**Background**

Fitters in garages, machine shops and on plant repairs lift engines, gearboxes and machine parts from a beam clamp or trolley, with no power at hand. They need a hand chain hoist for 2,000 kg. Often they can't stand under it: the load, a pit or a machine is in the way, and the hand chain has to be pulled from one side or from a platform above.

**Goals**

- Lift 2,000 kg with a hand pull of no more than 360 N.
- Hold the load when the hand lets go, also at a proof load of 125%.
- Let the user pull from any direction round the hoist's shaft.
- Refuse an overload somewhere between 1.25 and 1.8 times the rated load.
- Lift through at least 1 m, with a safe end to the travel both ways.
- Bring the two hooks' seats within 400 mm of each other.
- Take slings, shackles and trolley bars up to 35 mm across. Both hooks swivel, and nothing may slip out of them.

**Constraints**

- 4,000 hoists a year.
- The body, without hooks and chain fittings, fits within 230 x 230 mm and 220 mm along the shaft, in every position of its moving parts.
- At most 20 kg without chains, so that one person can hang it.
- Load chain to EN 818-7, with a breaking force of at least four times the rated load.
- Dusty workshops under a roof; the gears get no grease in service.
- The maker is a lifting-gear works. It has no blanking tools for heavy plate, and assembles by hand at a bench.

The designer's answer:

**What the load asks of the drive**

The rated load is 2,000 kg x 9.81 = 19.6 kN. I assume that the drive passes on 85% of the work. A pull of 360 N then needs at least 19,620 / (360 x 0.85) = 64 mm of hand chain for each millimetre of lift.

**Decisions**

1. **One fall of 8 x 24 chain.** In grade T it breaks at 2 x 50.3 mm² x 800 MPa = 80 kN, 4.1 times the load. A 7 mm chain gives 62 kN, only 3.1 times.

2. **Four pockets on the liftwheel.** The fall hangs 30.6 mm from the shaft, so the torque is 600 N m. Five pockets would raise the pull to about 400 N with the same gears and handwheel. With three, the upright links would reach within 9.6 mm of the axis, inside the 21 mm bore that the drive shaft needs.

3. **Two gear stages, shared by two layshafts.** The ratio is 64/8 x 37/8 = 37. One stage with an eight-tooth pinion of module 1.25 would need a wheel of 370 mm, far outside the body. One layshaft would put 15.9 kN on a single slow pinion. Two opposite ones take 7.9 kN each, and their tangential forces on the liftwheel cancel. Both stages have 46 mm centres. The six-pocket handwheel takes 372 mm of chain a turn and the liftwheel 192 mm, so the travel ratio is 372 x 37 / 192 = 71.7.

4. **A frame of two plates with the shaft through the liftwheel.** The 6 mm S355 plates stand 42 mm apart on four stays. Gears lie behind them, brake and handwheel in front. Each plate grips the middle of a 6007 bearing, under its balls. Drawn covers close both sides and keep the weight down.

5. **A screw brake, not a self-locking gear.** A self-locking drive passes on less than half the work, so the pull would exceed 19,620 / 71.7 / 0.5 = 547 N. Here the hub runs on a two-start thread of 8 mm lead and clamps two linings and a ratchet against a pressure disc. Each lining face has a friction arm of 0.35 x 26 = 9.1 mm. Tightening the thread takes only 7 x tan(10.3° + 7°) = 2.2 mm. So the load tightens the brake before the linings can slip. Pulling the other way opens it. After 45 degrees a lug on the hub meets a finger keyed to the shaft, with the end faces still 1.5 mm apart, so the hub can't jam open.

6. **A slipping handwheel as the overload limit.** The wheel sits between two more linings, pressed by a disc spring at 1,550 N. It slips at 2 x 0.35 x 1,550 N x 27.4 mm = 30 N m. The rated load needs 322 N x 59 mm = 19 N m, so the limit is about 1.6 times the load, or 31 kN. The spring works on the flat of its curve, so wear changes the setting slowly.

7. **A cover that turns all round.** A fixed guide would let a sideways pull drag the chain off its pockets. I put two chain mouths on the handwheel's cover and let the pull swing them into line. The cover runs on an acetal ring round the fixed brake cover. Running it on the wheel's hub would make it follow the wheel.

8. **Stops at both ends of the chain.** Going up, the bottom block meets a 20 mm thick chain entry on two cross pins. Going down, the slack end's anchor swings up into line with the chain and takes the load.

9. **Two equal forged hooks.** The bowl is 50 mm across and 37 mm stays free past the open latch. Headed necks swivel in split forgings. The top holder also swings on a pin, which can be drawn from the gear side with an M6 screw. The holder is 60 mm wide and the end covers leave 61 mm, so it then lifts out with its hook. An opening of 54 mm would hold it back, and the plates might have to be parted to change the hook.

**Making 4,000 a year**

- *Plates, entry, anchor, stop washer:* laser cut, which needs no blanking tools. Bearing and pin seats are cut small and finished by machine.
- *Hooks, holder and block halves:* drop forged in 42CrMo4, with 5 to 7 degrees of draft and 1 mm of stock on the joint faces.
- *Liftwheel and gears:* forged, machined and case hardened. The pockets have 3 mm radii at the floor, so the teeth have no sharp root.
- *Hub and pressure disc:* upset forgings, with thread and friction face cut in one chucking to keep them true.
- *Covers:* drawn DC01 of one thickness each, with bends of at least two thicknesses.
- *Handwheel:* sand cast iron; a ring core forms groove and pockets.
- *Chain guide mouths, cap, slide ring, end covers:* moulded, with draft and even walls.
- *Pawls and latches:* blanked, since there are 8,000 of each.
- *Bought:* both chains, ball and needle bearings, PTFE-lined bushes, disc spring, dowel and split pins, circlips, screws, nuts and rivets.

**Assembly**

1. Weld the bearing plate into the gear cover; press bearings, bushes and cross pins home.
2. Rivet the latches to the hooks and close the top holder round its hook.
3. On the gear plate, stand the stays, liftwheel, stripper, chain guide, entry, anchor, top hook and end covers. Add the wheel plate.
4. From behind, fit the drive shaft, load gear and both layshafts, timed to each other. Slide in the hook pin, grease, and close the gear cover.
5. From the front, fit the pressure disc, linings, ratchet and pawls, then the brake cover with its slide ring. Its 76 mm hole lets the 72 mm hub through.
6. Screw on the hub, build the limiter and set it to 30 N m. Put the stop washer on the one of its six places that lets the hub open 15 to 75 degrees.
7. Fit the turning cover, chain mouths and cap. Thread the chains, anchor the slack end, rivet the block round the bottom hook and bolt it on. Load test.

**Check against the brief**

- *Hand pull, 360 N:* 19,620 / 71.7 / 0.85 = 322 N; to be tested, as the efficiency is assumed.
- *Holding 125%:* the sum under 5 doesn't depend on the load; to be tested.
- *Pull from any direction:* met; the cover turns 360 degrees.
- *Overload limit, 1.25 to 1.8:* 1.6 when new. After 0.4 mm of wear about 25 N m should remain, or 1.3. To be tested, and reset at inspection.
- *Lift, 1 m:* met, 1.25 m.
- *Safe ends of travel:* going up, not shown yet. Hauling on presses the block against the entry with up to 36 kN. Spread evenly, that bends the two 8 mm pins to 9 kN x 12.6 mm / 50 mm³ = 2,300 MPa, past yield; borne at the entry's edges, it shears them at only 180 MPa. The true share has to be worked out, the pins thickened if they yield, and the stop is to be tested. Going down, the anchor holds the rated load: its pin bends to 9.8 kN x 19 mm / 270 mm³ = 690 MPa and its bolt to about 660, where the tempered steel yields at about 900. But the target is **missed** if the user hauls on after the chain has run out. That adds up to 30 N m x 37 / 30.6 mm = 36 kN to the load if the drive loses nothing, so the anchor sees 56 kN. Its 14 mm pin then bends to 28 kN x 19 mm / 270 mm³ = 1,970 MPa, past yield, and each ball bearing carries 38 kN, over three times its static rating. The load chain is past its proof force of 50 kN. After such a pull all three must be replaced. So the whole anchor has to be sized to take 56 kN without yielding, and roller bearings good for 38 kN each must replace the ball bearings. To spare the chain, the limiter must slip sooner in lowering, or the chain be thicker. The model that follows still has the old ones, and I won't release it until the stronger ones have held a full pull at the chain's lower end.
- *Hook seats within 400 mm:* **missed, 440 mm.** To gain 40 mm the block would have to rise between the plates, where the chain guide's leg and the stripper's lower pin stand. That would cost the simple, solid stop, so I ask the buyer: will 440 mm do?
- *35 mm bar, swivel, latch:* met, 37 mm.
- *Body:* met; 203 wide and 198 over the swinging mouths, of 230 allowed; 194 deep, of 220.
- *Mass, 20 kg:* estimated at 13 to 17 kg; to be weighed.
- *Load chain:* met, 4.1 times against four.
- *Dust and grease:* gears and brake are enclosed and the bushes are self-lubricating; life to be tested.
- *Plate without blanking tools, bench assembly:* met.

Two more weak spots remain. The ball bearings carry 9.8 kN each, close to their static rating of about 10 kN, and the proof load exceeds it; they turn at about 2 rpm, and the roller bearings that replace them are to be inspected after the test. The hook pin, if loaded evenly, bends to 9.8 kN x 13.8 mm / 264 mm³ = 510 MPa, hence its tempered steel.

design.py (build123d, millimetres) builds the pieces and their assembly, and ends with product, the parts list, where each made piece names the folder of its shop programs. Its other words: bodies: what moves as one, the first standing still; joins: how the copies of a body hold; joints: a tree, each at 0 in the pose drawn; holds_by: the pair that keeps a setting, or hand, or load; stops: copies that meet at the end of a range; couples: gears, screws, belts and cables; followers: pushed along until they touch; springs: their two ends; order: each copy with the way it comes from, and how far; show: about six seconds of the product at work; stands: false if it is held, hung or bolted down; mounted: what a wall, door or bench holds; slings: cloth or cord fast to two bodies; in_place: wound, tied or threaded where it sits; carries: the load of its use; yearly: how many are made in a year; spec: the ratings, loads, sizes and flows of such a product. Part 1 of 2:

FILE: design.py
"""Hand chain hoist for 2 t, with a handwheel cover that turns all round.

Pieces are drawn as seen from the handwheel: x to the right, y up, z along the shaft toward the cap.
"""
import math

from build123d import *


RATED_N = 19620
COIL_GAP = 0.05  # between the turns of a torsion spring
CENTRED = (Align.CENTER, Align.CENTER, Align.MIN)

# Body
BODY_W, BODY_H, BODY_DEPTH, CAP_FRONT, BODY_CORNER, BODY_R = 203, 182, 194, 111, (97, 87.5), 8
PLATE_IN, PLATE_T = 21, 6  # the plates stand this far from the load chain's plane
PLATE_OUT = PLATE_IN + PLATE_T
PIN_END = PLATE_OUT - 0.4
STAY_D, STAY_SPIGOT, STAY_THREAD, STAY_X, STAY_Y = 16, 12, 18, 82, 72
STAYS = [(x, y) for x in (STAY_X, -STAY_X) for y in (STAY_Y, -STAY_Y)]
SCREW_D, SCREW_L, SCREW_HOLE, SCREW_FLANGE = 8, 16, 9, 17.8  # ISO 7380-2
DOWEL_D, DOWEL_L, DOWELS = 6, 10, [(45, 74), (-30, -74)]
CROSS_PIN, CROSS_PIN_L, PIN_GRIP = 8, 50, 0.02  # ISO 8734 m6 pins from plate to plate, pressed into holes reamed small
END_WALL, END_TUBE, END_DRAFT = 3, 20.8, 0.9
HOOK_OPENING, CHAIN_OPENING = (-61.2, 0), (-63.5, 76)  # between the end covers, above and below; the top holder lifts out above

LOAD_WIRE, LOAD_PITCH, LOAD_WIDTH = LOAD_CHAIN = 8, 24, 27  # EN 818-7
HAND_WIRE, HAND_PITCH, HAND_WIDTH = HAND_CHAIN = 5, 31, 18
LOAD_POCKETS, HAND_POCKETS = 4, 6
FALL_PAIRS, SLACK_PAIRS, ANCHOR_PAIRS, HAND_PAIRS = 18, 6, 4, 10  # pairs of links in each straight run
SLACK_SAG, SLACK_RISE, HAND_SAG = 35, 75, 61  # slopes of the links at the foot of the loops


def pitch_radii(wire, pitch, pockets):
    """How far the middles of the flat and of the upright links lie from a pocket wheel's axis."""
    flat, upright, turn = (pitch + wire) / 2, (pitch - wire) / 2, math.pi / pockets
    return (upright + flat * math.cos(turn)) / math.sin(turn), (flat + upright * math.cos(turn)) / math.sin(turn)


def polar(r, degrees):
    return Vector(r, 0).rotate(Axis.Z, degrees)


LOAD_FLAT_R, LOAD_R = pitch_radii(LOAD_WIRE, LOAD_PITCH, LOAD_POCKETS)
HAND_FLAT_R, HAND_R = pitch_radii(HAND_WIRE, HAND_PITCH, HAND_POCKETS)

# Liftwheel and its bearings
BEARING_BORE, BEARING_RACE, BEARING_D, BEARING_W = 35, 43.6, 62, 14  # 6007 NR
SNAP_D, SNAP_AT, SNAP_T = 67.7, 2.1, 1.7  # ISO 464: the snap ring lies against the plate's inside, and so the balls run in its middle
NEEDLE_BORE, NEEDLE_D, NEEDLE_W = 18, 24, 12  # HK1812
SEAT_GRIP = 0.03  # of the outer rings in their bores
JOURNAL_D, BEARING_IN = BEARING_BORE + 0.01, PLATE_IN - 0.1 - SNAP_T - SNAP_AT  # k5
JOURNAL_END = BEARING_IN + BEARING_W
LIFT_D, LIFT_W, LIFT_BORE, LIFT_WEB, NEEDLE_Z = 69, 33.2, 21, 20, 23
LIFT_GROOVE_D, LIFT_GROOVE_W = 33, 9.6
POCKET_L, POCKET_W, POCKET_R = 41.5, 28, 3  # the teeth rise from the floor with a radius a little under that of the chain's wire
FLARE_L, FLARE_W, FLARE_R, FLARE_ANGLE = 39, 17.5, 6, 30  # from the pocket's floor: the flanks along which a link comes in
POCKET_FLOOR = LOAD_FLAT_R - LOAD_WIRE / 2 - 0.1
HEX_AF, HEX_L, HEX_PLAY, CLIP_SEAT, CLIP_GROOVE, CLIP_T = 30, 27, 0.07, 28, 26.6, 1.5  # DIN 471 28 x 1.5

# Chain guide, stripper and chain entry
BETWEEN = 2 * PLATE_IN - 0.4  # width of what lies between the plates
GUIDE_R, GUIDE_T, GUIDE_W, GUIDE_LEG, GUIDE_SPREAD = 46, 4, 39.4, 58, 21  # the slack side's leg points past the anchor's pin
FOOT_L, TAB_L, TAB_H = 20, 16, 5
LEGS = [Rot(0, 0, GUIDE_SPREAD) * Pos(GUIDE_R + GUIDE_T / 2, 0), Pos(-GUIDE_R - GUIDE_T / 2, 0)]
TABS = [leg * Pos(0, FOOT_L / 2 - GUIDE_LEG) for leg in LEGS]
STRIPPER_T, STRIPPER_SIDE, STRIPPER_PINS = 5, [(13, -12.5), (10, -71)], [(0, -42), (0, -62)]
SPACER_D, SPACER_L = 12, 18  # on the stripper's pins, to keep it in the middle of the groove
ENTRY_X, ENTRY_Y, ENTRY_L, ENTRY_T, ENTRY_LEAD = -28.5, -92, 68, 20, 2.5  # the block stops against its underside
ENTRY_SLOTS, ENTRY_HOLES = [(36, 11), (17, 30)], [(26, 13.5), (-26, 13.5)]  # slots for the upright and the flat links
ENTRY_PINS = [(ENTRY_X + x, ENTRY_Y + y) for x, y in ENTRY_HOLES]

# Gears, greased for life
PRESSURE_ANGLE, BACKLASH, PINION_TEETH, PINION_SHIFT = 20, 0.08, 8, 0.5
FAST_MODULE, FAST_TEETH, FAST_SHIFT, FAST_W, FAST_PINION_D = 1.25, 64, 0.35, 10, 13.4
SLOW_MODULE, SLOW_TEETH, SLOW_SHIFT, SLOW_W, SLOW_PINION_D = 2, 37, 0, 31.5, 21.4
CENTRES = 46  # both stages mesh at 23 degrees
LAYSHAFTS = [(CENTRES, 0), (-CENTRES, 0)]
SPLINE_D, SPLINE_PILOT, CLIP_RECESS = 18.5, 14.2, 44  # the slow pinion's teeth, turned down, carry the fast gear
RUN_OUT = 14  # plain shaft in front of the fast pinion, in which the hob runs out; the gaps end square
BUSH, END_BUSH = (12, 14, 20, 7), (8, 10, 15, 5.5)  # ISO 3547, lined with PTFE: bore, outside, flange, length
BUSH_FLANGE, BUSH_GRIP = 1, 0.035
CASE_W, CASE_H, CASE_CORNER, CASE_T, CASE_R = 183, 108, 14, 2, 6
BEARING_PLATE_L, BEARING_PLATE_W = 132, 40  # welded on the gear cover's floor, which shuts its bushes
CASE_FLOOR = CAP_FRONT - BODY_DEPTH + CASE_T
BUSH_Z, SHAFT_BACK = CASE_FLOOR + PLATE_T, CASE_FLOOR + 0.8
HEX_Z, LOAD_GEAR_Z = -JOURNAL_END - HEX_L, -JOURNAL_END - SLOW_W
CLIP_Z = HEX_Z - 0.1 - CLIP_T
FAST_Z = BUSH_Z + BUSH_FLANGE + 0.3
TEETH_END = FAST_Z + FAST_W + 1
PINION_FRONT, PINION_END, COLLAR_Z = -PLATE_OUT - BUSH_FLANGE - 0.3, -PLATE_IN + 0.5, LIFT_WEB - 0.6

# Load brake and overload limiter
THREAD_D, THREAD_LEAD, THREAD_PITCH, THREAD_TIP, THREAD_ANGLE = 16, 8, 4, 1.4, 30  # ISO 2904 Tr 16 x 8 P4, two starts
THREAD_ROOT, NUT_BORE, NUT_ROOT, RELIEF_D, RELIEF_L, RELIEF_R = 11.5, 12, 16.5, 11.2, 7, 1.5
BRAKE_D, FLANGE_T, LINING_T, BOSS_D = 72, 6, 3, 32
DISC_L, NOSE_D = 23, 24  # the pressure disc's nose centres ratchet and linings, and reaches into the hub
RATCHET_D, RATCHET_ROOT, RATCHET_TEETH, RATCHET_T, RATCHET_TURN = 90, 80, 24, 4.8, 35
PAWL_AT, PAWL_T, PAWL_BOSS = (50, 31), 4, 9.2
PAWL_SEATS = [Rot(0, 0, RATCHET_TURN + turn) * Pos(*PAWL_AT) for turn in (0, 180)]
PAWL_PIN_D, PAWL_PIN_BODY, PAWL_PIN_FOOT, PAWL_PIN_HEAD, PAWL_GROOVE = 10, 14, 19, 1.5, 9.6  # the spring sits on the foot; DIN 471 10 x 1
PAWL_WIRE, PAWL_COIL_R, PAWL_WRAP, PAWL_LEG, PAWL_SPRING_TURN, PAWL_PRELOAD = 1.2, 8.2, 1500, 12.5, 172.6, 40
PAWL_HOOKS = (16, 6)  # the spring's ends go down into the plate and up behind the pawl
HUB_L, SLEEVE_D, SLEEVE_PITCH, SLEEVE_AF, LIMITER_NUT_H = 33.5, 25, 1.5, 21, 8.2
WEB_T, KEYED_T = 6, 4
DISC_SPRING_D, DISC_SPRING_T, DISC_SPRING_H = 50, 1.25, 1.65  # 2.85 high when free: it works on the flat of its curve, and the wheel slips at 30 N m
BRAKE_OPEN, STOP_GAP = 45, 2.5  # the hub unscrews so many degrees; then its lug meets the stop washer's finger, and their faces stay apart
LUG_BORE, LUG_D, LUG_H = 16.8, 23, 6
HUB_SINK = (LUG_BORE - NUT_BORE) / 2  # both mouths of the hub's thread are countersunk past its root, so that it ends blunt
STOP_D, STOP_T, STOP_FINGER, STOP_TURN = 16, 6, (12, 7.5), 90 + BRAKE_OPEN
KEY_D, KEY_AF, END_THREAD, END_THREAD_L = 11.4, 10, 8, 11.5  # the stop washer sits on a hexagon
DISC_Z = NEEDLE_Z + NEEDLE_W + 1
THREAD_Z = DISC_Z + RELIEF_L / 2  # where the shaft's thread grooves begin
RATCHET_Z = DISC_Z + FLANGE_T + LINING_T
PAWL_Z = RATCHET_Z + (RATCHET_T - PAWL_T) / 2
PAWL_SPRING_Z = PAWL_Z - 7.3
HUB_Z = RATCHET_Z + RATCHET_T + LINING_T
HUB_RECESS = DISC_Z + DISC_L + 2 * LINING_T - HUB_Z  # the hub follows the linings as they wear
WHEEL_Z = HUB_Z + FLANGE_T + LINING_T
KEYED_Z = WHEEL_Z + WEB_T + LINING_T
STOP_Z = HUB_Z + HUB_L + STOP_GAP
SHAFT_STEP = STOP_Z + STOP_T
SPLIT_PIN_Z = SHAFT_STEP + 7.7

# Handwheel
WHEEL_D, WHEEL_W, WHEEL_RIM, WHEEL_GROOVE_D, WHEEL_GROOVE_W = 144, 32, 78, 96, 8  # the wall between dish and groove is thick enough to feed the teeth
DISH_BORED = 9  # so high above the web; the rest of the dish keeps its draft
TOOTH_D, WHEEL_THROAT = 132, (22, 24.5)  # the teeth end under the rims, so that the links swing in over them
HAND_POCKET = [(-2.8, 40, 20.5), (0.4, 42.3, 20.8), (10, 72, 21.4)]  # height over the flat link's middle, length, width
HAND_Z = WHEEL_Z + WHEEL_W / 2

# Covers
BRAKE_COVER_T, BRAKE_COVER_R, RING_D, RING_Z, CROWN_D, CROWN_Z = 1.2, 2.4, 169, 38, 141, 54
SKIRT_Z = PLATE_IN + 0.4  # the brake cover's rim
COVER_D, COVER_T, COVER_R, COVER_BACK, COVER_EDGE, COVER_FRONT, COVER_FLAT, COVER_HOLE = 160, 1.5, 4, 39.5, 102, 105, 92, 54
SLIDE_BORE, SLIDE_D, SLIDE_WALL, SLIDE_FLOOR, SLIDE_PLAY = CROWN_D + 0.8, COVER_D - 2 * COVER_T - 0.3, 2.2, 3, 0.2
SLIDE_Z, SLIDE_L = RING_Z + SLIDE_PLAY, CROWN_Z - RING_Z - 2 * SLIDE_PLAY
SUPPORT_BORE, SUPPORT_D, SUPPORT_T, SUPPORT_SCREWS = 102, 155, 3, PolarLocations(60, 4).locations
CAP_D, CAP_CROWN, CAP_WALL, CAP_BOSS = 86, 1.2, 2.4, 9.6
CAP_SCREW, CAP_SCREW_L, CAP_SCREW_Z, CLINCH_HOLE = 4, 10, 109.8, 5.4
CAP_SCREWS = PolarLocations(34.5, 3, start_angle=90).locations
MOUTH_W, MOUTH_L, MOUTH_R = 26, 24, 6
WINDOW_L, WINDOW_W, WINDOW_SHIFT = 45, 27, 6  # in the cover, behind the mouths
MOUTH_IN, MOUTH_OUT, MOUTH_BAND, MOUTH_SIDE, MOUTH_WALL = COVER_D / 2, 93, 99, 84.5, 3.5
MOUTH_BACK, MOUTH_FRONT, MOUTH_TOP, MOUTH_ARC = 56, 97, -4, 62
STRAP_BACK, STRAP_W = 40, 132
RING_SCREW, RING_SCREW_Z, GUIDE_SCREWS, TOP_SCREW = 5, 46, (-42, 0, 42), 180  # degrees from the bottom
GUIDE_SCREW_L, TOP_SCREW_L, RING_NUT_AF, RING_NUT_H = 12, 8, 8, 2.5  # ISO 4035
RING_SCREWS, SLIDE_SPLIT = (*GUIDE_SCREWS, TOP_SCREW), GUIDE_SCREWS[-1] / 2

# Hooks: the origin is the middle of the bowl. Each section runs from its inner to its outer point, and has a thickness.
BOWL_R, NECK_D, HEAD_D, HEAD_T, NECK_Y, HEAD_Y = 25, 22, 30, 9, 79, 91
HOOK_SECTIONS = [((-11, 76), (11, 76), 22), ((-10, 65), (14, 69), 22), ((-4, 52), (23, 61), 22), ((7, 36), (36, 48), 23),
                 ((19, 18), (51, 28), 24), ((25, 0), (58, 0), 24), ((18, -17), (41, -37), 23), ((0, -25), (2, -52), 22),
                 ((-18, -17), (-32, -35), 20), ((-27, -1), (-44, -9), 18), ((-33, 13), (-49, 8), 15),
                 ((-39, 23), (-52, 19), 13), ((-44, 29), (-54, 26), 9), ((-49, 32), (-53, 31), 3.5)]
TOP_SEAT, FORGE_DRAFT, JOINT_STOCK = 192, 7, 1
LATCH_AT, LATCH_LUG_R, LATCH_LUG_T, LATCH_SLOT, LATCH_FLOOR, LATCH_RIVET = (-18, 66), 5.5, 15.2, 10.4, -12, 3
LATCH_SLEEVE_D, LATCH_SLEEVE_L = 6, 16  # on the rivet: it keeps the cheeks apart and carries the spring
LATCH_T, LATCH_BACK, LATCH_L, LATCH_SHUT, LATCH_OPEN = 1.2, 7, 48, -16.3, 62.1
LATCH_W = LATCH_SLEEVE_L + 2 * LATCH_T
LATCH_WIRE, LATCH_COIL_R, LATCH_WRAP, LATCH_LEGS, LATCH_SPRING_TURN, LATCH_PRELOAD = 1.3, 4.5, 2314, (7, 18), 7.6, 54

# Bottom block, top holder and slack end
BLOCK_H, BLOCK_W, BLOCK_T, BLOCK_BODY, BLOCK_LIP, WING_T = 50, 70, 20, 43, 10, 6
BLOCK_RIVET, BLOCK_RIVETS = 5, [(x, y) for x in (-27.5, 27.5) for y in (-18, -32)]
BOLT_D, BOLT_Y, BOLT_GRIP, BOLT_HEAD = 9.5, -12, 30, 16  # an EN 818-7 link is 9.6 wide inside at least
LINK_BED = 4.4
NOTCH_D, NOTCH_Y, NOTCH_DEPTH = 12, 3.5, 8  # room for the second link
HOLDER_W, HOLDER_T, HOLDER_EYE, HOLDER_PIN, HOLDER_PIN_END, HOLDER_PIN_Y = 60, 20.4, 12, 14, 12, 57
HOLDER_SCREW, HOLDER_SCREW_L, HOLDER_SCREW_AT, HOLDER_SCREW_Z = 6, 25, (20.5, 9.5), 14  # one from each side
PULL_THREAD, PULL_DEPTH = 6, 8  # the hook pin is drawn out by a screw once the gear cover is off
HOOK_PIN_AT = (-LOAD_R, HOLDER_PIN_Y)
HOLDER_STOP = (-LOAD_R - HOLDER_W / 2 - 0.6 - CROSS_PIN / 2, 76)  # the empty body rests on the holder by this pin
ANCHOR_W, ANCHOR_T, ANCHOR_PIN_Y, ANCHOR_SLOT, ANCHOR_SLOT_L = 20, 20, -73, 10, 26
ANCHOR_HEAD_H, ANCHOR_HEAD_AF, ANCHOR_THREAD, ANCHOR_SHANK = 6, 13, 10, 18  # its bolt is short enough to swing in between the plates
LINK_FLAT, LINK_UPRIGHT, PAIR = LOAD_PITCH + LOAD_WIRE, LOAD_PITCH - LOAD_WIRE, 2 * LOAD_PITCH
BOLT_IN_LINK = (LOAD_PITCH - BOLT_D) / 2
ANCHOR = (Vector(LOAD_R, BOLT_IN_LINK - LINK_UPRIGHT - (SLACK_PAIRS - ANCHOR_PAIRS) * PAIR)
          + polar(LINK_FLAT, -SLACK_SAG) + polar(LINK_UPRIGHT, SLACK_RISE))
ANCHOR_L = ANCHOR_PIN_Y - ANCHOR.Y
CROSS_PINS = [*STRIPPER_PINS, *ENTRY_PINS, HOLDER_STOP]
BLOCK_Y = -FALL_PAIRS * PAIR - BOLT_IN_LINK - BOLT_Y
HOOK_Y = BLOCK_Y - BLOCK_H + BLOCK_LIP - HEAD_Y
TOP_HOOK_Y = TOP_SEAT - BOWL_R
HOLDER_Y = TOP_HOOK_Y - HEAD_Y + BLOCK_LIP
HEIGHT = -HOOK_Y - min(outer[1] for _, outer, _ in HOOK_SECTIONS)  # of the shaft above the floor


def turned(*section):
    """A round body from the corners of its section: (diameter, z), with a chamfer or, negative, a radius as a third size."""
    with BuildPart() as body:
        with BuildSketch(Plane.XZ) as half:
            Polygon(*[(d / 2, z) for d, z, *_ in section], align=None)
            for d, z, size in (corner for corner in section if len(corner) == 3):
                (chamfer if size > 0 else fillet)(half.vertices().sort_by_distance((d / 2, z))[0], abs(size))
        revolve(axis=Axis.Z)
    return body.part


def ring(bore, outside, thickness):
    return turned((bore, 0), (outside, 0), (outside, thickness), (bore, thickness))


def body_outline(inset=0):
    """The body's square with bowed sides."""
    x, y = BODY_CORNER
    with BuildSketch() as outline:
        Rectangle(2 * BODY_W, 2 * BODY_H)
        for turn in range(0, 360, 90):
            reach, bow, half = (BODY_H / 2, BODY_H / 2 - y, x) if turn % 180 else (BODY_W / 2, BODY_W / 2 - x, y)
            radius = (half ** 2 + bow ** 2) / (2 * bow)
            with Locations(Rot(0, 0, turn) * Pos(radius - reach, 0)):
                Circle(radius - inset, mode=Mode.INTERSECT)
        fillet(outline.vertices(), BODY_R - inset)
    return outline.sketch


def flank(module, teeth, shift, tip_d, play=-BACKLASH):
    """Points (radius, degrees from the tooth's middle) up one involute flank, from the root to the tip."""
    def involute(angle):
        return math.tan(angle) - angle

    alpha, pitch = math.radians(PRESSURE_ANGLE), module * teeth / 2
    base, root = pitch * math.cos(alpha), pitch + (shift - 1.25) * module
    half = (module * (math.pi / 2 + 2 * shift * math.tan(alpha)) + play) / (2 * pitch) + involute(alpha)
    start = max(base, root)
    radii = [root] * (root < base) + [start + (tip_d / 2 - start) * (step / 5) ** 1.5 for step in range(6)]
    return [(r, math.degrees(half - involute(math.acos(min(base / r, 1))))) for r in radii]


def tooth_gaps(module, teeth, shift, tip_d):
    """What the hob takes out; a tooth stands on +x."""
    points, step = flank(module, teeth, shift, tip_d + 0.1), 360 / teeth
    with BuildSketch() as gap:
        with BuildLine():
            sides = [[polar(r, angle) for r, angle in points], [polar(r, step - angle) for r, angle in points]]
            for side in sides:
                Spline(side[-6:])
                if len(side) > 6:
                    Line(side[:2])
            ThreePointArc(sides[0][0], polar(points[0][0], step / 2), sides[1][0])
            Polyline(sides[0][-1], polar(tip_d / 2 + 2 * module, step / 2), sides[1][-1])
        make_face()
    return [gap.face().rotate(Axis.Z, tooth * step) for tooth in range(teeth)]


def gear_tip(module, teeth, shift):
    return module * (teeth + 2 + 2 * shift)


FAST_GEAR, LOAD_GEAR = (FAST_MODULE, FAST_TEETH, FAST_SHIFT), (SLOW_MODULE, SLOW_TEETH, SLOW_SHIFT)


def thread_grooves(root, crest, first):
    """The turns of both grooves of the brake thread, from z = first."""
    mouth = crest + math.copysign(0.4, crest - root)
    tip, wide = THREAD_TIP / 2, THREAD_TIP / 2 + abs(mouth - root) / 2 * math.tan(math.radians(THREAD_ANGLE / 2))
    with BuildPart() as turn:
        with BuildSketch(Plane.XZ):
            Polygon((root / 2, -tip), (mouth / 2, -wide), (mouth / 2, wide), (root / 2, tip), align=None)
        sweep(path=Edge.make_helix(THREAD_LEAD, THREAD_LEAD, root / 2), is_frenet=True)
    return [Pos(0, 0, first + count * THREAD_LEAD) * Rot(0, 0, start) * turn.part for start in (0, 180) for count in range(8)]


def threaded_nut(blank, z):
    """Cuts the brake thread in a piece that stands at z on the shaft."""
    with BuildPart() as nut:
        add(blank)
        for groove in thread_grooves(NUT_ROOT, NUT_BORE, THREAD_Z + THREAD_PITCH / 2 - THREAD_LEAD - z):
            add(groove, mode=Mode.SUBTRACT)
    return nut.part


def torsion_spring(wire, radius, wrap, legs, hooks=None):
    """Hooks turn the legs' ends down and up."""
    skin = wire + COIL_GAP
    height = wrap / 360 * skin
    with BuildPart() as spring:
        with Locations((0, 0, -skin / 2)):
            add(ring(2 * radius - skin, 2 * radius + skin, height + skin))
        for leg, hook, way, start in zip(legs, hooks or (0, 0), (-1, 1), (Pos(radius, 0), Rot(0, 0, wrap) * Pos(radius, 0, height))):
            with BuildLine(Plane(start * Plane.YZ.location)) as path:
                if hook:
                    FilletPolyline((0, 0), (way * leg, 0), (way * leg, way * hook), radius=2 * wire)
                else:
                    Line((0, 0), (way * leg, 0))
            with BuildSketch(Plane(start * Plane.XZ.location)):
                Circle(wire / 2)
            sweep(path=path.line)
    return spring.part


def chain(size, start, headings):
    """Links from the joint at start, each along its heading: an upright one first, then flat and upright in turn."""
    wire, pitch, width = size
    with BuildPart() as link:
        with BuildSketch(mode=Mode.PRIVATE) as middle:
            SlotOverall(pitch + wire + 0.06, width - wire)
        with BuildSketch(Plane.YZ), Locations(((width - wire) / 2, 0)):
            Circle(wire / 2)
        sweep(path=middle.wire())
    links, joint = [], Vector(start)
    for count, heading in enumerate(headings):
        flat = count % 2
        step = polar(pitch + wire if flat else pitch - wire, heading)
        links.append(Pos(joint + step / 2) * Rot(0, 0, heading) * Rot(90 * flat, 0, 0) * link.solid())
        joint += step
    return Part(links)


# Frame

def side_plate(inset):
    """What both plates share: bearing seat, stay holes, the guide's slots, and the hole in which the anchor pin swings."""
    with BuildPart() as plate:
        with BuildSketch():
            add(body_outline(inset))
            with Locations(TABS):
                Rectangle(GUIDE_T + 0.4, TAB_L + 0.4, mode=Mode.SUBTRACT)
        extrude(amount=PLATE_T)
        Hole((BEARING_D - SEAT_GRIP) / 2)
        with Locations(STAYS):
            Hole(STAY_SPIGOT / 2)
        with Locations((ANCHOR.X, ANCHOR_PIN_Y)):
            Hole(HOLDER_PIN_END / 2)
    return plate.part


def make_gear_plate():
    with BuildPart() as plate:
        add(side_plate(0))
        for places, d in ((LAYSHAFTS, BUSH[1]), (DOWELS, DOWEL_D - PIN_GRIP), (CROSS_PINS, CROSS_PIN - PIN_GRIP), ([HOOK_PIN_AT], HOLDER_PIN)):
            with Locations(places):
                Hole(d / 2)
    return plate.part


def make_wheel_plate():
    spring_ends = [seat * Rot(0, 0, PAWL_SPRING_TURN) * Pos(PAWL_COIL_R, -PAWL_LEG) for seat in PAWL_SEATS]
    with BuildPart() as plate:
        add(side_plate(BRAKE_COVER_T + BRAKE_COVER_R))  # the brake cover's skirt wraps its edge
        for places, d in ((PAWL_SEATS, PAWL_PIN_D), (spring_ends, 2), (CROSS_PINS, CROSS_PIN + 0.1), ([HOOK_PIN_AT], HOLDER_PIN_END)):
            with Locations(places):
                Hole(d / 2)
    return plate.part


def double_ended(*half):
    return turned(*half, *[(corner[0], -corner[1], *corner[2:]) for corner in reversed(half)])


def make_stay():
    spigot, floor = STAY_SPIGOT - 0.06, PIN_END - STAY_THREAD
    return double_ended((6.8, floor), (SCREW_D, floor), (SCREW_D, PIN_END), (spigot, PIN_END, 0.5), (spigot, PLATE_IN), (STAY_D, PLATE_IN))


def make_hook_pin():
    """It slides in through the gear plate up to its shoulder; the gear cover's flange keeps it there."""
    body, spigot, shoulder, floor = HOLDER_PIN - 0.1, HOLDER_PIN_END - 0.1, PLATE_IN - 0.2, PULL_DEPTH - PIN_END
    return turned((0, floor + 3), (PULL_THREAD - 1, floor + 3), (PULL_THREAD - 1, floor), (PULL_THREAD, floor), (PULL_THREAD, -PIN_END), (body, -PIN_END, 0.5),
                  (body, shoulder, 0.4), (spigot, shoulder), (spigot, PIN_END, 0.8), (0, PIN_END))


def make_anchor_pin():
    spigot, shoulder = HOLDER_PIN_END - 0.1, PLATE_IN - 0.3
    return double_ended((0, PIN_END), (spigot, PIN_END, 0.5), (spigot, shoulder), (HOLDER_PIN + 0.04, shoulder, 0.4))


def end_cover(side, top, bottom):
    """A band that closes one side between the plates, from x = top above to x = bottom below."""
    half = PLATE_IN - 0.15
    lean, x, y = half * math.tan(math.radians(END_DRAFT)), side * BODY_W, BODY_H
    with BuildPart() as cover:
        extrude(body_outline(), amount=half, taper=END_DRAFT)
        loft([body_outline(END_WALL), Pos(0, 0, half) * body_outline(END_WALL - lean)], ruled=True, mode=Mode.SUBTRACT)
        with BuildSketch():
            Polygon(*[(top, y), (top, STAY_Y), (bottom, -STAY_Y / 2), (bottom, -y), (x, -y), (x, y)][::side], align=None)
        extrude(amount=half, taper=END_DRAFT, mode=Mode.INTERSECT)
        for way in (1, -1):
            with BuildSketch(), Locations(Pos(side * STAY_X, way * STAY_Y) * Rot(0, 0, way * (90 - side * 45))):
                Rectangle(18, END_WALL - 0.6, align=(Align.MIN, Align.CENTER))  # rib from the tube to the corner
            extrude(amount=half, taper=END_DRAFT)
        with Locations([(side * STAY_X, way * STAY_Y) for way in (1, -1)]):
            Cone(END_TUBE / 2, END_TUBE / 2 - lean, half, align=CENTRED)
            Cone(STAY_D / 2 + 0.2, STAY_D / 2 + 0.2 + lean, half, align=CENTRED, mode=Mode.SUBTRACT)
        mirror(about=Plane.XY)
    return cover.part


def make_right_end_cover():
    return end_cover(1, HOOK_OPENING[1], CHAIN_OPENING[1])


def make_left_end_cover():
    return end_cover(-1, HOOK_OPENING[0], CHAIN_OPENING[0])


def make_chain_guide():
    with BuildPart() as guide:
        with BuildSketch(Plane.XZ.rotated((0, 0, GUIDE_SPREAD))), Locations((GUIDE_R + GUIDE_T / 2, 0)):
            Rectangle(GUIDE_T, GUIDE_W)
        revolve(axis=Axis.Z, revolution_arc=180 - GUIDE_SPREAD)
        with Locations(LEGS):
            Box(GUIDE_T, GUIDE_LEG, GUIDE_W, align=(Align.CENTER, Align.MAX, Align.CENTER))
        with Locations(TABS):
            Box(GUIDE_T, FOOT_L, BETWEEN)
            Box(GUIDE_T, TAB_L, BETWEEN + 2 * TAB_H)
    return guide.part


def make_stripper():
    with BuildPart() as stripper:
        with BuildSketch() as flat:
            Polygon(*[(-x, y) for x, y in STRIPPER_SIDE], *reversed(STRIPPER_SIDE), align=None)
            Circle(LIFT_GROOVE_D / 2 + 0.7, mode=Mode.SUBTRACT)
            fillet(flat.vertices().group_by(Axis.Y)[0], 4)
        extrude(amount=STRIPPER_T / 2, both=True)
        with Locations(STRIPPER_PINS):
            Hole(CROSS_PIN / 2 + 0.15)
    return stripper.part


def make_chain_entry():
    """A cross-shaped way that lets the loaded fall in only untwisted; the chain runs along z."""
    with BuildPart() as entry:
        with BuildSketch() as flat:
            Rectangle(ENTRY_L, BETWEEN)
            for slot in ENTRY_SLOTS:
                Rectangle(*slot, mode=Mode.SUBTRACT)
            fillet(flat.vertices(), 3)
        extrude(amount=ENTRY_T)
        chamfer(entry.faces().sort_by(Axis.Z)[0].inner_wires()[0].edges(), ENTRY_LEAD)
        with Locations(Plane.XZ), Locations(ENTRY_HOLES):
            Hole(CROSS_PIN / 2 + 0.1)
    return entry.part


def make_anchor():
    """The fork that takes the chain's last link. When the chain runs out, it swings up into line with it."""
    with BuildPart() as anchor:
        with BuildSketch():
            SlotCenterPoint((0, ANCHOR_L / 2), (0, 0), ANCHOR_W)
        extrude(amount=ANCHOR_T / 2, both=True)
        with Locations((0, -ANCHOR_W / 2)):
            Box(2 * ANCHOR_W, ANCHOR_SLOT_L, ANCHOR_SLOT, align=(Align.CENTER, Align.MIN, Align.CENTER), mode=Mode.SUBTRACT)
        Hole(BOLT_D / 2)
        with Locations((0, ANCHOR_L)):
            Hole(HOLDER_PIN / 2)
    return anchor.part


def anchor_bolt_blank():
    shank, relief, end = BOLT_D - 0.1, SCREW_D - 1.8, -ANCHOR_T - ANCHOR_THREAD  # the relief lies inside the fork, clear of the nut
    return turned((0, end), (SCREW_D, end, 0.6), (SCREW_D, -ANCHOR_T), (relief, -ANCHOR_T), (relief, -ANCHOR_SHANK), (shank, -ANCHOR_SHANK, 0.3),
                  (shank, 0), (BOLT_HEAD, 0), (BOLT_HEAD, ANCHOR_HEAD_H, 0.8), (0, ANCHOR_HEAD_H))


def make_anchor_bolt():
    with BuildPart() as bolt:
        add(anchor_bolt_blank())
        Box(ANCHOR_HEAD_AF, 2 * BOLT_HEAD, 4 * ANCHOR_T, mode=Mode.INTERSECT)  # flats for the spanner
    return bolt.part


# Liftwheel and gears

def liftwheel_blank():
    side, groove, back, front, shoulder = LIFT_W / 2, LIFT_GROOVE_W / 2, CLIP_Z - 2.8, DISC_Z - 0.4, BEARING_RACE - 1.6
    return turned((LIFT_BORE, back, 0.5), (CLIP_SEAT, back, 0.5), (CLIP_SEAT, CLIP_Z), (CLIP_GROOVE, CLIP_Z),
                  (CLIP_GROOVE, HEX_Z), (JOURNAL_D, HEX_Z, 0.5), (JOURNAL_D, -BEARING_IN), (shoulder, -BEARING_IN),
                  (shoulder, -side), (LIFT_D, -side, 0.5), (LIFT_D, -groove), (LIFT_GROOVE_D, -groove), (LIFT_GROOVE_D, groove),
                  (LIFT_D, groove), (LIFT_D, side, 0.5), (shoulder, side), (shoulder, BEARING_IN), (JOURNAL_D, BEARING_IN),
                  (JOURNAL_D, front, 0.5), (NEEDLE_D - SEAT_GRIP, front, 0.5), (NEEDLE_D - SEAT_GRIP, NEEDLE_Z), (NEEDLE_BORE + 0.5, NEEDLE_Z),
                  (NEEDLE_BORE + 0.5, LIFT_WEB), (LIFT_BORE, LIFT_WEB))


def pocket_room(outline, lean):
    """The room over a pocket's floor, between walls that lean outward and are rounded at the foot."""
    with BuildPart() as room:
        with BuildSketch(Plane.YZ.offset(POCKET_FLOOR)):
            add(outline)
        extrude(amount=LIFT_D / 2 - POCKET_FLOOR, taper=-lean)
        fillet(room.faces().sort_by(Axis.X)[0].edges(), POCKET_R)
    return room.part


def make_liftwheel():
    bed, flanks = pocket_room(SlotOverall(POCKET_L, POCKET_W), 0), pocket_room(RectangleRounded(FLARE_L, FLARE_W, FLARE_R), FLARE_ANGLE)
    with BuildPart() as wheel:
        add(liftwheel_blank())
        with PolarLocations(0, LOAD_POCKETS):
            add(bed, mode=Mode.SUBTRACT)
            add(flanks, mode=Mode.SUBTRACT)
        with BuildSketch(Plane.XY.offset(HEX_Z)):
            Circle(BEARING_BORE)
            RegularPolygon(HEX_AF / 2 - HEX_PLAY, 6, major_radius=False, rotation=-180 / LOAD_POCKETS, mode=Mode.SUBTRACT)
        extrude(amount=HEX_L, mode=Mode.SUBTRACT)
    return wheel.part


def load_gear_blank():
    tip, boss, recess = gear_tip(*LOAD_GEAR), BEARING_RACE - 1.6, SLOW_W - HEX_L  # the boss bears on the inner ring alone
    return turned((HEX_AF - 1, recess), (CLIP_RECESS, recess), (CLIP_RECESS, 0), (tip, 0, 0.5), (tip, SLOW_W - 1, 0.5), (boss, SLOW_W - 1),
                  (boss, SLOW_W), (HEX_AF - 1, SLOW_W))


def make_load_gear():
    with BuildPart() as gear:
        add(load_gear_blank())
        with BuildSketch():
            add(tooth_gaps(*LOAD_GEAR, gear_tip(*LOAD_GEAR)))
            RegularPolygon(HEX_AF / 2, 6, major_radius=False)
        extrude(amount=SLOW_W, mode=Mode.SUBTRACT)
    return gear.part


def spline_outline():
    """The fast gear's bore: the slow pinion's teeth with a little play, timed to a gap of the gear."""
    points = flank(SLOW_MODULE, PINION_TEETH, PINION_SHIFT, SPLINE_D + 0.3, play=0.06)
    points = [(points[0][0] + 0.8, points[0][1]), *points[2:]]
    tooth = [(r, -angle) for r, angle in points] + points[::-1]
    return [polar(r, angle + 360 * count / PINION_TEETH - 180 / FAST_TEETH) for count in range(PINION_TEETH) for r, angle in tooth]


def fast_gear_blank():
    tip = gear_tip(*FAST_GEAR)
    return turned((SPLINE_PILOT, 0), (tip, 0, 0.4), (tip, FAST_W, 0.4), (SPLINE_PILOT, FAST_W))


def make_fast_gear():
    with BuildPart() as gear:
        add(fast_gear_blank())
        with BuildSketch():
            add(tooth_gaps(*FAST_GEAR, gear_tip(*FAST_GEAR)))
            Polygon(*spline_outline(), align=None)
        extrude(amount=FAST_W, mode=Mode.SUBTRACT)
    return gear.part


def pinion_shaft_blank():
    journal, shoulder = BUSH[0] - 0.04, FAST_Z + FAST_W + 0.1
    return turned((0, SHAFT_BACK), (journal, SHAFT_BACK, 0.5), (journal, FAST_Z), (SPLINE_D, FAST_Z, 0.5), (SPLINE_D, shoulder),
                  (SLOW_PINION_D, shoulder), (SLOW_PINION_D, PINION_FRONT, 0.5), (journal, PINION_FRONT), (journal, PINION_END, 0.5), (0, PINION_END))


def make_pinion_shaft():
    with BuildPart() as shaft:
        add(pinion_shaft_blank())
        with BuildSketch(Plane.XY.offset(FAST_Z)):
            add(tooth_gaps(SLOW_MODULE, PINION_TEETH, PINION_SHIFT, SLOW_PINION_D))
        extrude(amount=-PLATE_OUT - FAST_Z, mode=Mode.SUBTRACT)
    return shaft.part


def drive_shaft_blank():
    journal, plain, end = END_BUSH[0] - 0.04, TEETH_END + RUN_OUT, SHAFT_STEP + END_THREAD_L
    return turned((0, SHAFT_BACK), (journal, SHAFT_BACK, 0.5), (journal, FAST_Z), (FAST_PINION_D, FAST_Z), (FAST_PINION_D, plain),
                  (THREAD_D, plain + 4), (THREAD_D, COLLAR_Z - 8), (LIFT_BORE - 0.5, COLLAR_Z - 4), (LIFT_BORE - 0.5, COLLAR_Z),
                  (NEEDLE_BORE, COLLAR_Z), (NEEDLE_BORE, DISC_Z), (RELIEF_D, DISC_Z, -RELIEF_R), (RELIEF_D, DISC_Z + RELIEF_L, -RELIEF_R),
                  (THREAD_D, DISC_Z + RELIEF_L), (THREAD_D, STOP_Z, 1), (KEY_D, STOP_Z), (KEY_D, SHAFT_STEP, 0.4),
                  (END_THREAD - 1.8, SHAFT_STEP), (END_THREAD - 1.8, SHAFT_STEP + 2), (END_THREAD, SHAFT_STEP + 2), (END_THREAD, end, 0.8), (0, end))


def make_drive_shaft():
    with BuildPart() as shaft:
        add(drive_shaft_blank())
        with BuildSketch(Plane.XY.offset(FAST_Z)):
            add(tooth_gaps(FAST_MODULE, PINION_TEETH, PINION_SHIFT, FAST_PINION_D))
        extrude(amount=TEETH_END - FAST_Z, mode=Mode.SUBTRACT)
        for groove in thread_grooves(THREAD_ROOT, THREAD_D, THREAD_Z):
            add(groove, mode=Mode.SUBTRACT)
        with BuildSketch(Plane.XY.offset(STOP_Z)):
            Circle(THREAD_D / 2)
            RegularPolygon(KEY_AF / 2 - 0.03, 6, major_radius=False, rotation=STOP_TURN, mode=Mode.SUBTRACT)
        extrude(amount=STOP_T, mode=Mode.SUBTRACT)
        with Locations(Plane.YZ.shift_origin((0, 0, SPLIT_PIN_Z))):
            Hole(1)
    return shaft.part


def gear_case_form(inset):
    """The drawn box of the gear cover on a slab, seen from the back: its outside, or inset, its inside."""
    depth = -CASE_FLOOR - PLATE_OUT
    with BuildPart() as form:
        with Locations((0, 0, CASE_T - inset)):
            Box(BODY_W + 60, BODY_H + 60, 20, align=(Align.CENTER, Align.CENTER, Align.MAX))
        with BuildSketch():
            RectangleRounded(CASE_W - 2 * inset, CASE_H - 2 * inset, CASE_CORNER - inset)
        extrude(amount=depth + CASE_T - inset)
        fillet(form.faces().sort_by(Axis.Z)[-1].edges(), CASE_R + CASE_T - inset)
        fillet(form.faces().filter_by(Plane.XY).sort_by(Axis.Z)[1].inner_wires()[0].edges(), CASE_R - 1 + inset)
    return form.part


def make_gear_cover():
    with BuildPart() as cover:
        add(gear_case_form(0))
        add(gear_case_form(CASE_T), mode=Mode.SUBTRACT)
        extrude(body_outline(), amount=-CASE_FLOOR, mode=Mode.INTERSECT)
        for places, d in ((STAYS, SCREW_HOLE), ([(-x, y) for x, y in DOWELS], DOWEL_D + 0.1)):
            with Locations(places):
                Hole(d / 2)
    return cover.part


def make_bearing_plate():
    with BuildPart() as plate:
        with BuildSketch():
            SlotOverall(BEARING_PLATE_L, BEARING_PLATE_W)
        extrude(amount=PLATE_T)
        Hole(END_BUSH[1] / 2)
        with Locations(LAYSHAFTS):
            Hole(BUSH[1] / 2)
    return plate.part


# Brake and limiter

def pressure_disc_blank():
    return turned((NUT_BORE, 0, RELIEF_R), (BRAKE_D, 0, 1), (BRAKE_D, FLANGE_T), (NOSE_D - 0.1, FLANGE_T), (NOSE_D - 0.1, DISC_L, 0.5), (NUT_BORE, DISC_L))


def make_pressure_disc():
    return threaded_nut(pressure_disc_blank(), DISC_Z)


def make_brake_lining():
    return ring(NOSE_D + 0.5, BRAKE_D, LINING_T)


def make_limiter_lining():
    return ring(BOSS_D + 0.5, BRAKE_D, LINING_T)


def make_ratchet():
    step = 360 / RATCHET_TEETH
    tooth = ((RATCHET_D / 2, -1.5), (RATCHET_D / 2, 0), (RATCHET_ROOT / 2, 0))
    with BuildPart() as ratchet:
        with BuildSketch() as flat:
            Polygon(*[polar(r, angle + count * step) for count in range(RATCHET_TEETH) for r, angle in tooth], align=None)
            fillet(flat.vertices().sort_by_distance((0, 0))[:RATCHET_TEETH], 0.6)
        extrude(amount=RATCHET_T)
        Hole(NOSE_D / 2 + 0.15)
    return ratchet.part


def make_pawl():
    x, y = RATCHET_ROOT / 2 + 0.25 - PAWL_AT[0], 0.1 - PAWL_AT[1]  # the nose, in the root of a tooth
    with BuildPart() as pawl:
        with BuildSketch() as flat:
            Polygon((x, y), (x + 7.5, y), (PAWL_BOSS - 0.6, -3.2), (-5, 0), (-5, y + 11.5), align=None)
            fillet(flat.vertices().group_by(Axis.Y)[0], 1)
            Circle(PAWL_BOSS)
        extrude(amount=PAWL_T)
        Hole(PAWL_PIN_D / 2 + 0.1)
    return pawl.part


def pawl_pin(*tail):
    foot, seat = PAWL_SPRING_Z - PAWL_WIRE / 2 - 0.2 - PLATE_OUT, PAWL_Z - PLATE_OUT
    clip = seat + PAWL_T + 0.2
    return turned(*tail, (PAWL_PIN_D - 0.05, 0), (PAWL_PIN_FOOT, 0), (PAWL_PIN_FOOT, foot), (PAWL_PIN_BODY, foot), (PAWL_PIN_BODY, seat), (PAWL_PIN_D, seat),
                  (PAWL_PIN_D, clip), (PAWL_GROOVE, clip), (PAWL_GROOVE, clip + 1.1), (PAWL_PIN_D, clip + 1.1), (PAWL_PIN_D, clip + 2.3, 0.4), (0, clip + 2.3))


def make_pawl_pin():
    end = -PLATE_T - PAWL_PIN_HEAD  # riveted over behind the plate
    return pawl_pin((0, end), (PAWL_PIN_BODY - 1, end), (PAWL_PIN_BODY - 1, -PLATE_T), (PAWL_PIN_D - 0.05, -PLATE_T))


def make_pawl_spring():
    return torsion_spring(PAWL_WIRE, PAWL_COIL_R, PAWL_WRAP, (PAWL_LEG, PAWL_LEG), PAWL_HOOKS)


def brake_hub_blank():
    boss, top = KEYED_Z - HUB_Z - 1, HUB_L + LUG_H
    return turned((NUT_BORE, HUB_RECESS, HUB_SINK), (NOSE_D + 0.6, HUB_RECESS), (NOSE_D + 0.6, 0), (BRAKE_D, 0), (BRAKE_D, FLANGE_T, 1),
                  (BOSS_D - 0.1, FLANGE_T), (BOSS_D - 0.1, boss, 0.5), (SLEEVE_D, boss), (SLEEVE_D, HUB_L - 1),
                  (LUG_D, HUB_L), (LUG_D, top, 0.4), (LUG_BORE, top), (LUG_BORE, HUB_L), (NUT_BORE, HUB_L - HUB_SINK))


def make_brake_hub():
    with BuildPart() as hub:
        add(threaded_nut(brake_hub_blank(), HUB_Z))
        with BuildSketch(Plane.XY.offset(KEYED_Z - HUB_Z - 1)):  # flats for the limiter plate
            Circle(BOSS_D / 2)
            Rectangle(SLEEVE_AF, 2 * BOSS_D, mode=Mode.SUBTRACT)
        extrude(amount=HUB_L, mode=Mode.SUBTRACT)
        with BuildSketch(Plane.XY.offset(HUB_L)):  # a quarter of the collar stays as the lug
            Circle(BOSS_D / 2)
            Rectangle(BOSS_D, BOSS_D, align=Align.MIN, mode=Mode.SUBTRACT)
        extrude(amount=LUG_H, mode=Mode.SUBTRACT)
    return hub.part


def make_stop_washer():
    """The hub's lug meets the finger's flank on +x. Of the hexagon's six places, the fitter takes the one that leaves 15 to 75 degrees."""
    with BuildPart() as washer:
        with BuildSketch() as flat:
            Circle(STOP_D / 2)
            Rectangle(*STOP_FINGER, align=Align.MIN)
            fillet(flat.vertices().group_by(Axis.X)[-1].sort_by(Axis.Y)[-1], 2)
            RegularPolygon(KEY_AF / 2, 6, major_radius=False, mode=Mode.SUBTRACT)
        extrude(amount=STOP_T)
    return washer.part


def make_limiter_plate():
    with BuildPart() as plate:
        with BuildSketch(mode=Mode.PRIVATE) as keyed:
            Circle(SLEEVE_D / 2 + 0.2)
            Rectangle(SLEEVE_AF + 0.3, BRAKE_D, mode=Mode.INTERSECT)
        with BuildSketch():
            Circle(BRAKE_D / 2)
            add(keyed.sketch, mode=Mode.SUBTRACT)
        extrude(amount=KEYED_T)
    return plate.part


def handwheel_body():
    """The dished wheel, before the chain's groove and pockets."""
    return turned((0, 0), (WHEEL_D, 0), (WHEEL_D, WHEEL_W), (WHEEL_RIM + 2, WHEEL_W), (WHEEL_RIM, WEB_T + DISH_BORED), (WHEEL_RIM, WEB_T), (0, WEB_T))


def hand_chain_room():
    """The throat between the rims, the groove for the upright links and the pockets for the flat ones."""
    groove, (floor, mouth) = WHEEL_GROOVE_W / 2, (width / 2 for width in WHEEL_THROAT)
    with BuildPart() as pocket:
        for height, length, width in HAND_POCKET:
            with BuildSketch(Plane.YZ.offset(HAND_FLAT_R + height)):
                RectangleRounded(length, width, HAND_WIDTH / 2)
        loft(ruled=True)
    with BuildPart() as room:
        add(double_ended((WHEEL_GROOVE_D, groove, -2), (TOOTH_D, groove), (TOOTH_D, floor), (WHEEL_D + 4, mouth)))
        with PolarLocations(0, HAND_POCKETS, start_angle=180 / HAND_POCKETS):
            add(pocket.part)
    return Pos(0, 0, WHEEL_W / 2) * room.part


def make_handwheel():
    with BuildPart() as wheel:
        add(handwheel_body())
        add(hand_chain_room(), mode=Mode.SUBTRACT)
        Hole(BOSS_D / 2)
    return wheel.part


# Covers

def brake_cover_form(inset):
    """The brake cover as a solid plug: its outside, or inset, its inside."""
    face, outer, inner = PLATE_OUT + BRAKE_COVER_T, BRAKE_COVER_R + BRAKE_COVER_T, BRAKE_COVER_R
    corners = [((BODY_W, face), 0), ((RING_D / 2, face), inner), ((RING_D / 2, RING_Z), outer),
               ((CROWN_D / 2, RING_Z), inner), ((CROWN_D / 2, CROWN_Z), outer), ((-BODY_W, CROWN_Z), 0)]
    with BuildPart() as crown:
        with BuildSketch(Plane.XZ) as half:
            Polygon(*[point for point, _ in corners], (-BODY_W, 0), (BODY_W, 0), align=None)
            for point, radius in corners[1:-1]:
                fillet(half.vertices().sort_by_distance(point)[0], radius)
            if inset:
                offset(amount=-inset)
            with Locations((0, PLATE_IN)):
                Rectangle(RING_D / 2 + inner + 0.4, CROWN_Z, align=Align.MIN, mode=Mode.INTERSECT)
        revolve(axis=Axis.Z)
    with BuildPart() as form:
        extrude(body_outline(inset), amount=face - inset)
        fillet(form.faces().sort_by(Axis.Z)[-1].edges(), outer - inset)
        add(crown.part)
    return form.part


def make_brake_cover():
    with BuildPart() as cover:
        add(brake_cover_form(0))
        add(brake_cover_form(BRAKE_COVER_T), mode=Mode.SUBTRACT)
        split(bisect_by=Plane.XY.offset(SKIRT_Z))
        Hole(BRAKE_D / 2 + 2)
        for places, d in ((STAYS, SCREW_HOLE), (SUPPORT_SCREWS, CLINCH_HOLE)):
            with Locations(places):
                Hole(d / 2)
    return cover.part

def wheel_cover_form(inset):
    """The orange cover as a solid plug: its outside, or inset, its inside."""
    right = [(COVER_D / 2, 0), (COVER_D / 2, COVER_EDGE), (COVER_FLAT / 2, COVER_FRONT)]
    with BuildPart() as form:
        with BuildSketch(Plane.XZ) as half:
            Polygon(*right, *[(-x, z) for x, z in reversed(right)], align=None)
            fillet(half.vertices().group_by(Axis.Y)[1], COVER_R + COVER_T)
            fillet(half.vertices().group_by(Axis.Y)[-1], 30)
            if inset:
                offset(amount=-inset)
            split(bisect_by=Plane.YZ)
        revolve(axis=Axis.Z)
    return form.part


def mouths():
    """Where the hand chain leaves downward."""
    with BuildPart() as ways:
        with BuildSketch(Plane.XZ), Locations((HAND_R, HAND_Z), (-HAND_R, HAND_Z)):
            RectangleRounded(MOUTH_W, MOUTH_L, MOUTH_R)
        extrude(amount=BODY_H, taper=-1)
    return ways.part


def round_cover(angles, radius):
    """Places of the screws round the turning cover, with z outward."""
    return [Rot(0, 0, angle) * Pos(0, -radius, RING_SCREW_Z) * Rot(90, 0, 0) for angle in angles]


def make_wheel_cover():
    with BuildPart() as cover:
        add(wheel_cover_form(0))
        add(wheel_cover_form(COVER_T), mode=Mode.SUBTRACT)
        split(bisect_by=Plane.XY.offset(COVER_BACK))
        Hole(COVER_HOLE / 2)
        with Locations(CAP_SCREWS):
            Hole(CLINCH_HOLE / 2)
        with BuildSketch(Plane.YZ.rotated((0, 0, -45))), Locations((WINDOW_SHIFT, HAND_Z)):
            RectangleRounded(WINDOW_L, WINDOW_W, MOUTH_R)
        window = extrude(amount=COVER_D, mode=Mode.SUBTRACT)
        mirror(window, Plane.YZ, mode=Mode.SUBTRACT)
        with Locations(round_cover(RING_SCREWS, COVER_D / 2)):
            Hole(RING_SCREW / 2 + 0.25, 10)
    return cover.part


def crescent(back, front, outer, arc, side, lean=1):
    """A part of the ring that hangs under the cover, from the right side down through arc, narrowing outward and downward."""
    with BuildPart() as body:
        with BuildSketch(Plane.XZ.rotated((0, 0, -arc))):
            Polygon((MOUTH_IN - 2, back), (outer, back + lean), (outer, front - lean), (MOUTH_IN - 2, front), align=None)
        revolve(axis=Axis.Z, revolution_arc=arc)
        with BuildSketch():
            Polygon((side, MOUTH_TOP), (-side, MOUTH_TOP), (2 - side, -110), (side - 2, -110), align=None)
        extrude(amount=CAP_FRONT, mode=Mode.INTERSECT)
    return body.part


def mouth_hollows():
    hollow = crescent(MOUTH_BACK + MOUTH_WALL + 0.5, MOUTH_FRONT - MOUTH_WALL, MOUTH_OUT - MOUTH_WALL, MOUTH_ARC - 2.5, MOUTH_SIDE - MOUTH_WALL - 1.5)
    return [hollow, hollow.mirror(Plane.YZ)]


def hand_guide_body():
    with BuildPart() as guide:
        add(crescent(MOUTH_BACK, MOUTH_FRONT, MOUTH_OUT, MOUTH_ARC, MOUTH_SIDE))
        mirror(about=Plane.YZ)
        add(crescent(MOUTH_BACK, MOUTH_BACK + MOUTH_WALL + 1, MOUTH_BAND, 180, MOUTH_SIDE))
        add(crescent(STRAP_BACK, MOUTH_BACK + 2, MOUTH_IN + MOUTH_WALL, 180, STRAP_W / 2, 0.3))
        Hole(MOUTH_IN)
        add(mouth_hollows(), mode=Mode.SUBTRACT)
        add(mouths(), mode=Mode.SUBTRACT)
    return guide.part


def make_hand_chain_guide():
    with BuildPart() as guide:
        add(hand_guide_body())
        with Locations(round_cover(GUIDE_SCREWS, MOUTH_IN + MOUTH_WALL)):
            Hole(RING_SCREW / 2 + 0.25, 10)
    return guide.part


def slide_ring_body():
    """A channel that turns with the cover on the brake cover's crown. Ribs across it hold the nuts. It is split, and so takes the cover's size."""
    lean, inner, outer = 0.26, SLIDE_BORE + 2 * SLIDE_WALL, SLIDE_D - 2 * SLIDE_WALL
    with BuildPart() as slide:
        add(turned((SLIDE_BORE + 3, 0), (SLIDE_D, 0), (SLIDE_D, 1.5), (SLIDE_D - lean, SLIDE_L), (outer, SLIDE_L), (outer - lean, SLIDE_FLOOR),
                   (inner + lean, SLIDE_FLOOR), (inner, SLIDE_L), (SLIDE_BORE + lean, SLIDE_L), (SLIDE_BORE, 1.5)))
        with BuildSketch(Plane.XY.offset(SLIDE_FLOOR)), Locations([Rot(0, 0, angle) * Pos(0, -(inner + outer) / 4) for angle in RING_SCREWS]):
            with GridLocations(RING_NUT_AF + 1.8, 0, 2, 1):
                Rectangle(1.6, 2 * SLIDE_WALL)
        extrude(amount=SLIDE_L - SLIDE_FLOOR - 1, taper=0.6)
        with BuildSketch(), Locations(Rot(0, 0, SLIDE_SPLIT) * Pos(0, -(inner + outer) / 4)):
            Rectangle(4, 20)
        extrude(amount=SLIDE_L, taper=-0.6, mode=Mode.SUBTRACT)
    return slide.part


def make_slide_ring():
    with BuildPart() as slide:
        add(slide_ring_body())
        with Locations((0, 0, -SLIDE_Z)), Locations(round_cover(RING_SCREWS, SLIDE_D / 2)):
            Hole(RING_SCREW / 2 + 0.25, 10)
    return slide.part


def make_cover_support():
    """Screwed on the crown, it stands out over the slide ring and keeps the cover on."""
    with BuildPart() as support:
        add(ring(SUPPORT_BORE, SUPPORT_D, SUPPORT_T))
        with Locations((0, 0, SUPPORT_T)), Locations(SUPPORT_SCREWS):
            CounterSinkHole(CAP_SCREW / 2 + 0.25, 4.5, counter_sink_angle=90)
    return support.part


def make_cap():
    top, edge = CAP_FRONT - COVER_FRONT, CAP_D / 2
    rim, ceiling = edge - 2, top - CAP_WALL
    with BuildPart() as cap:
        with BuildSketch(Plane.XZ) as half:
            with BuildLine():
                TangentArc((0, top), (edge - 0.15, top - CAP_CROWN), tangent=(1, 0))
                Polyline((edge - 0.15, top - CAP_CROWN), (edge, 0), (rim, 0), (rim - 0.1, ceiling - CAP_CROWN), (edge / 2, ceiling), (0, ceiling), (0, top))
            make_face()
            fillet(half.vertices().sort_by_distance((edge, top))[0], 1.5)
        revolve(axis=Axis.Z)
        with Locations(CAP_SCREWS):
            Cone(CAP_BOSS / 2, CAP_BOSS / 2 + 0.1, ceiling, align=CENTRED)
        with Locations((0, 0, CAP_SCREW_Z - COVER_FRONT)), Locations(CAP_SCREWS):
            CounterSinkHole(CAP_SCREW / 2 + 0.25, 4.5, counter_sink_angle=90)
    return cap.part


# Hooks and their holders

def hook_section(inner, outer, thickness):
    """Half of a full oval across the bow, above the dies' parting."""
    inner, outer, bulge = Vector(inner), Vector(outer), Vector(0, 0, 2 * thickness / 3)
    return Face(Wire([Edge.make_bezier(inner, inner + bulge, outer + bulge, outer), Edge.make_line(outer, inner)]))


def hook_half():
    """One side of the hook's bow, with the lug for its latch."""
    with BuildPart() as hook:
        loft([hook_section(*section) for section in HOOK_SECTIONS])
        with BuildSketch(), Locations(LATCH_AT):
            SlotCenterPoint((7, 0), (0, 0), 2 * LATCH_LUG_R)
        extrude(amount=LATCH_LUG_T / 2, taper=FORGE_DRAFT)
    return hook.part
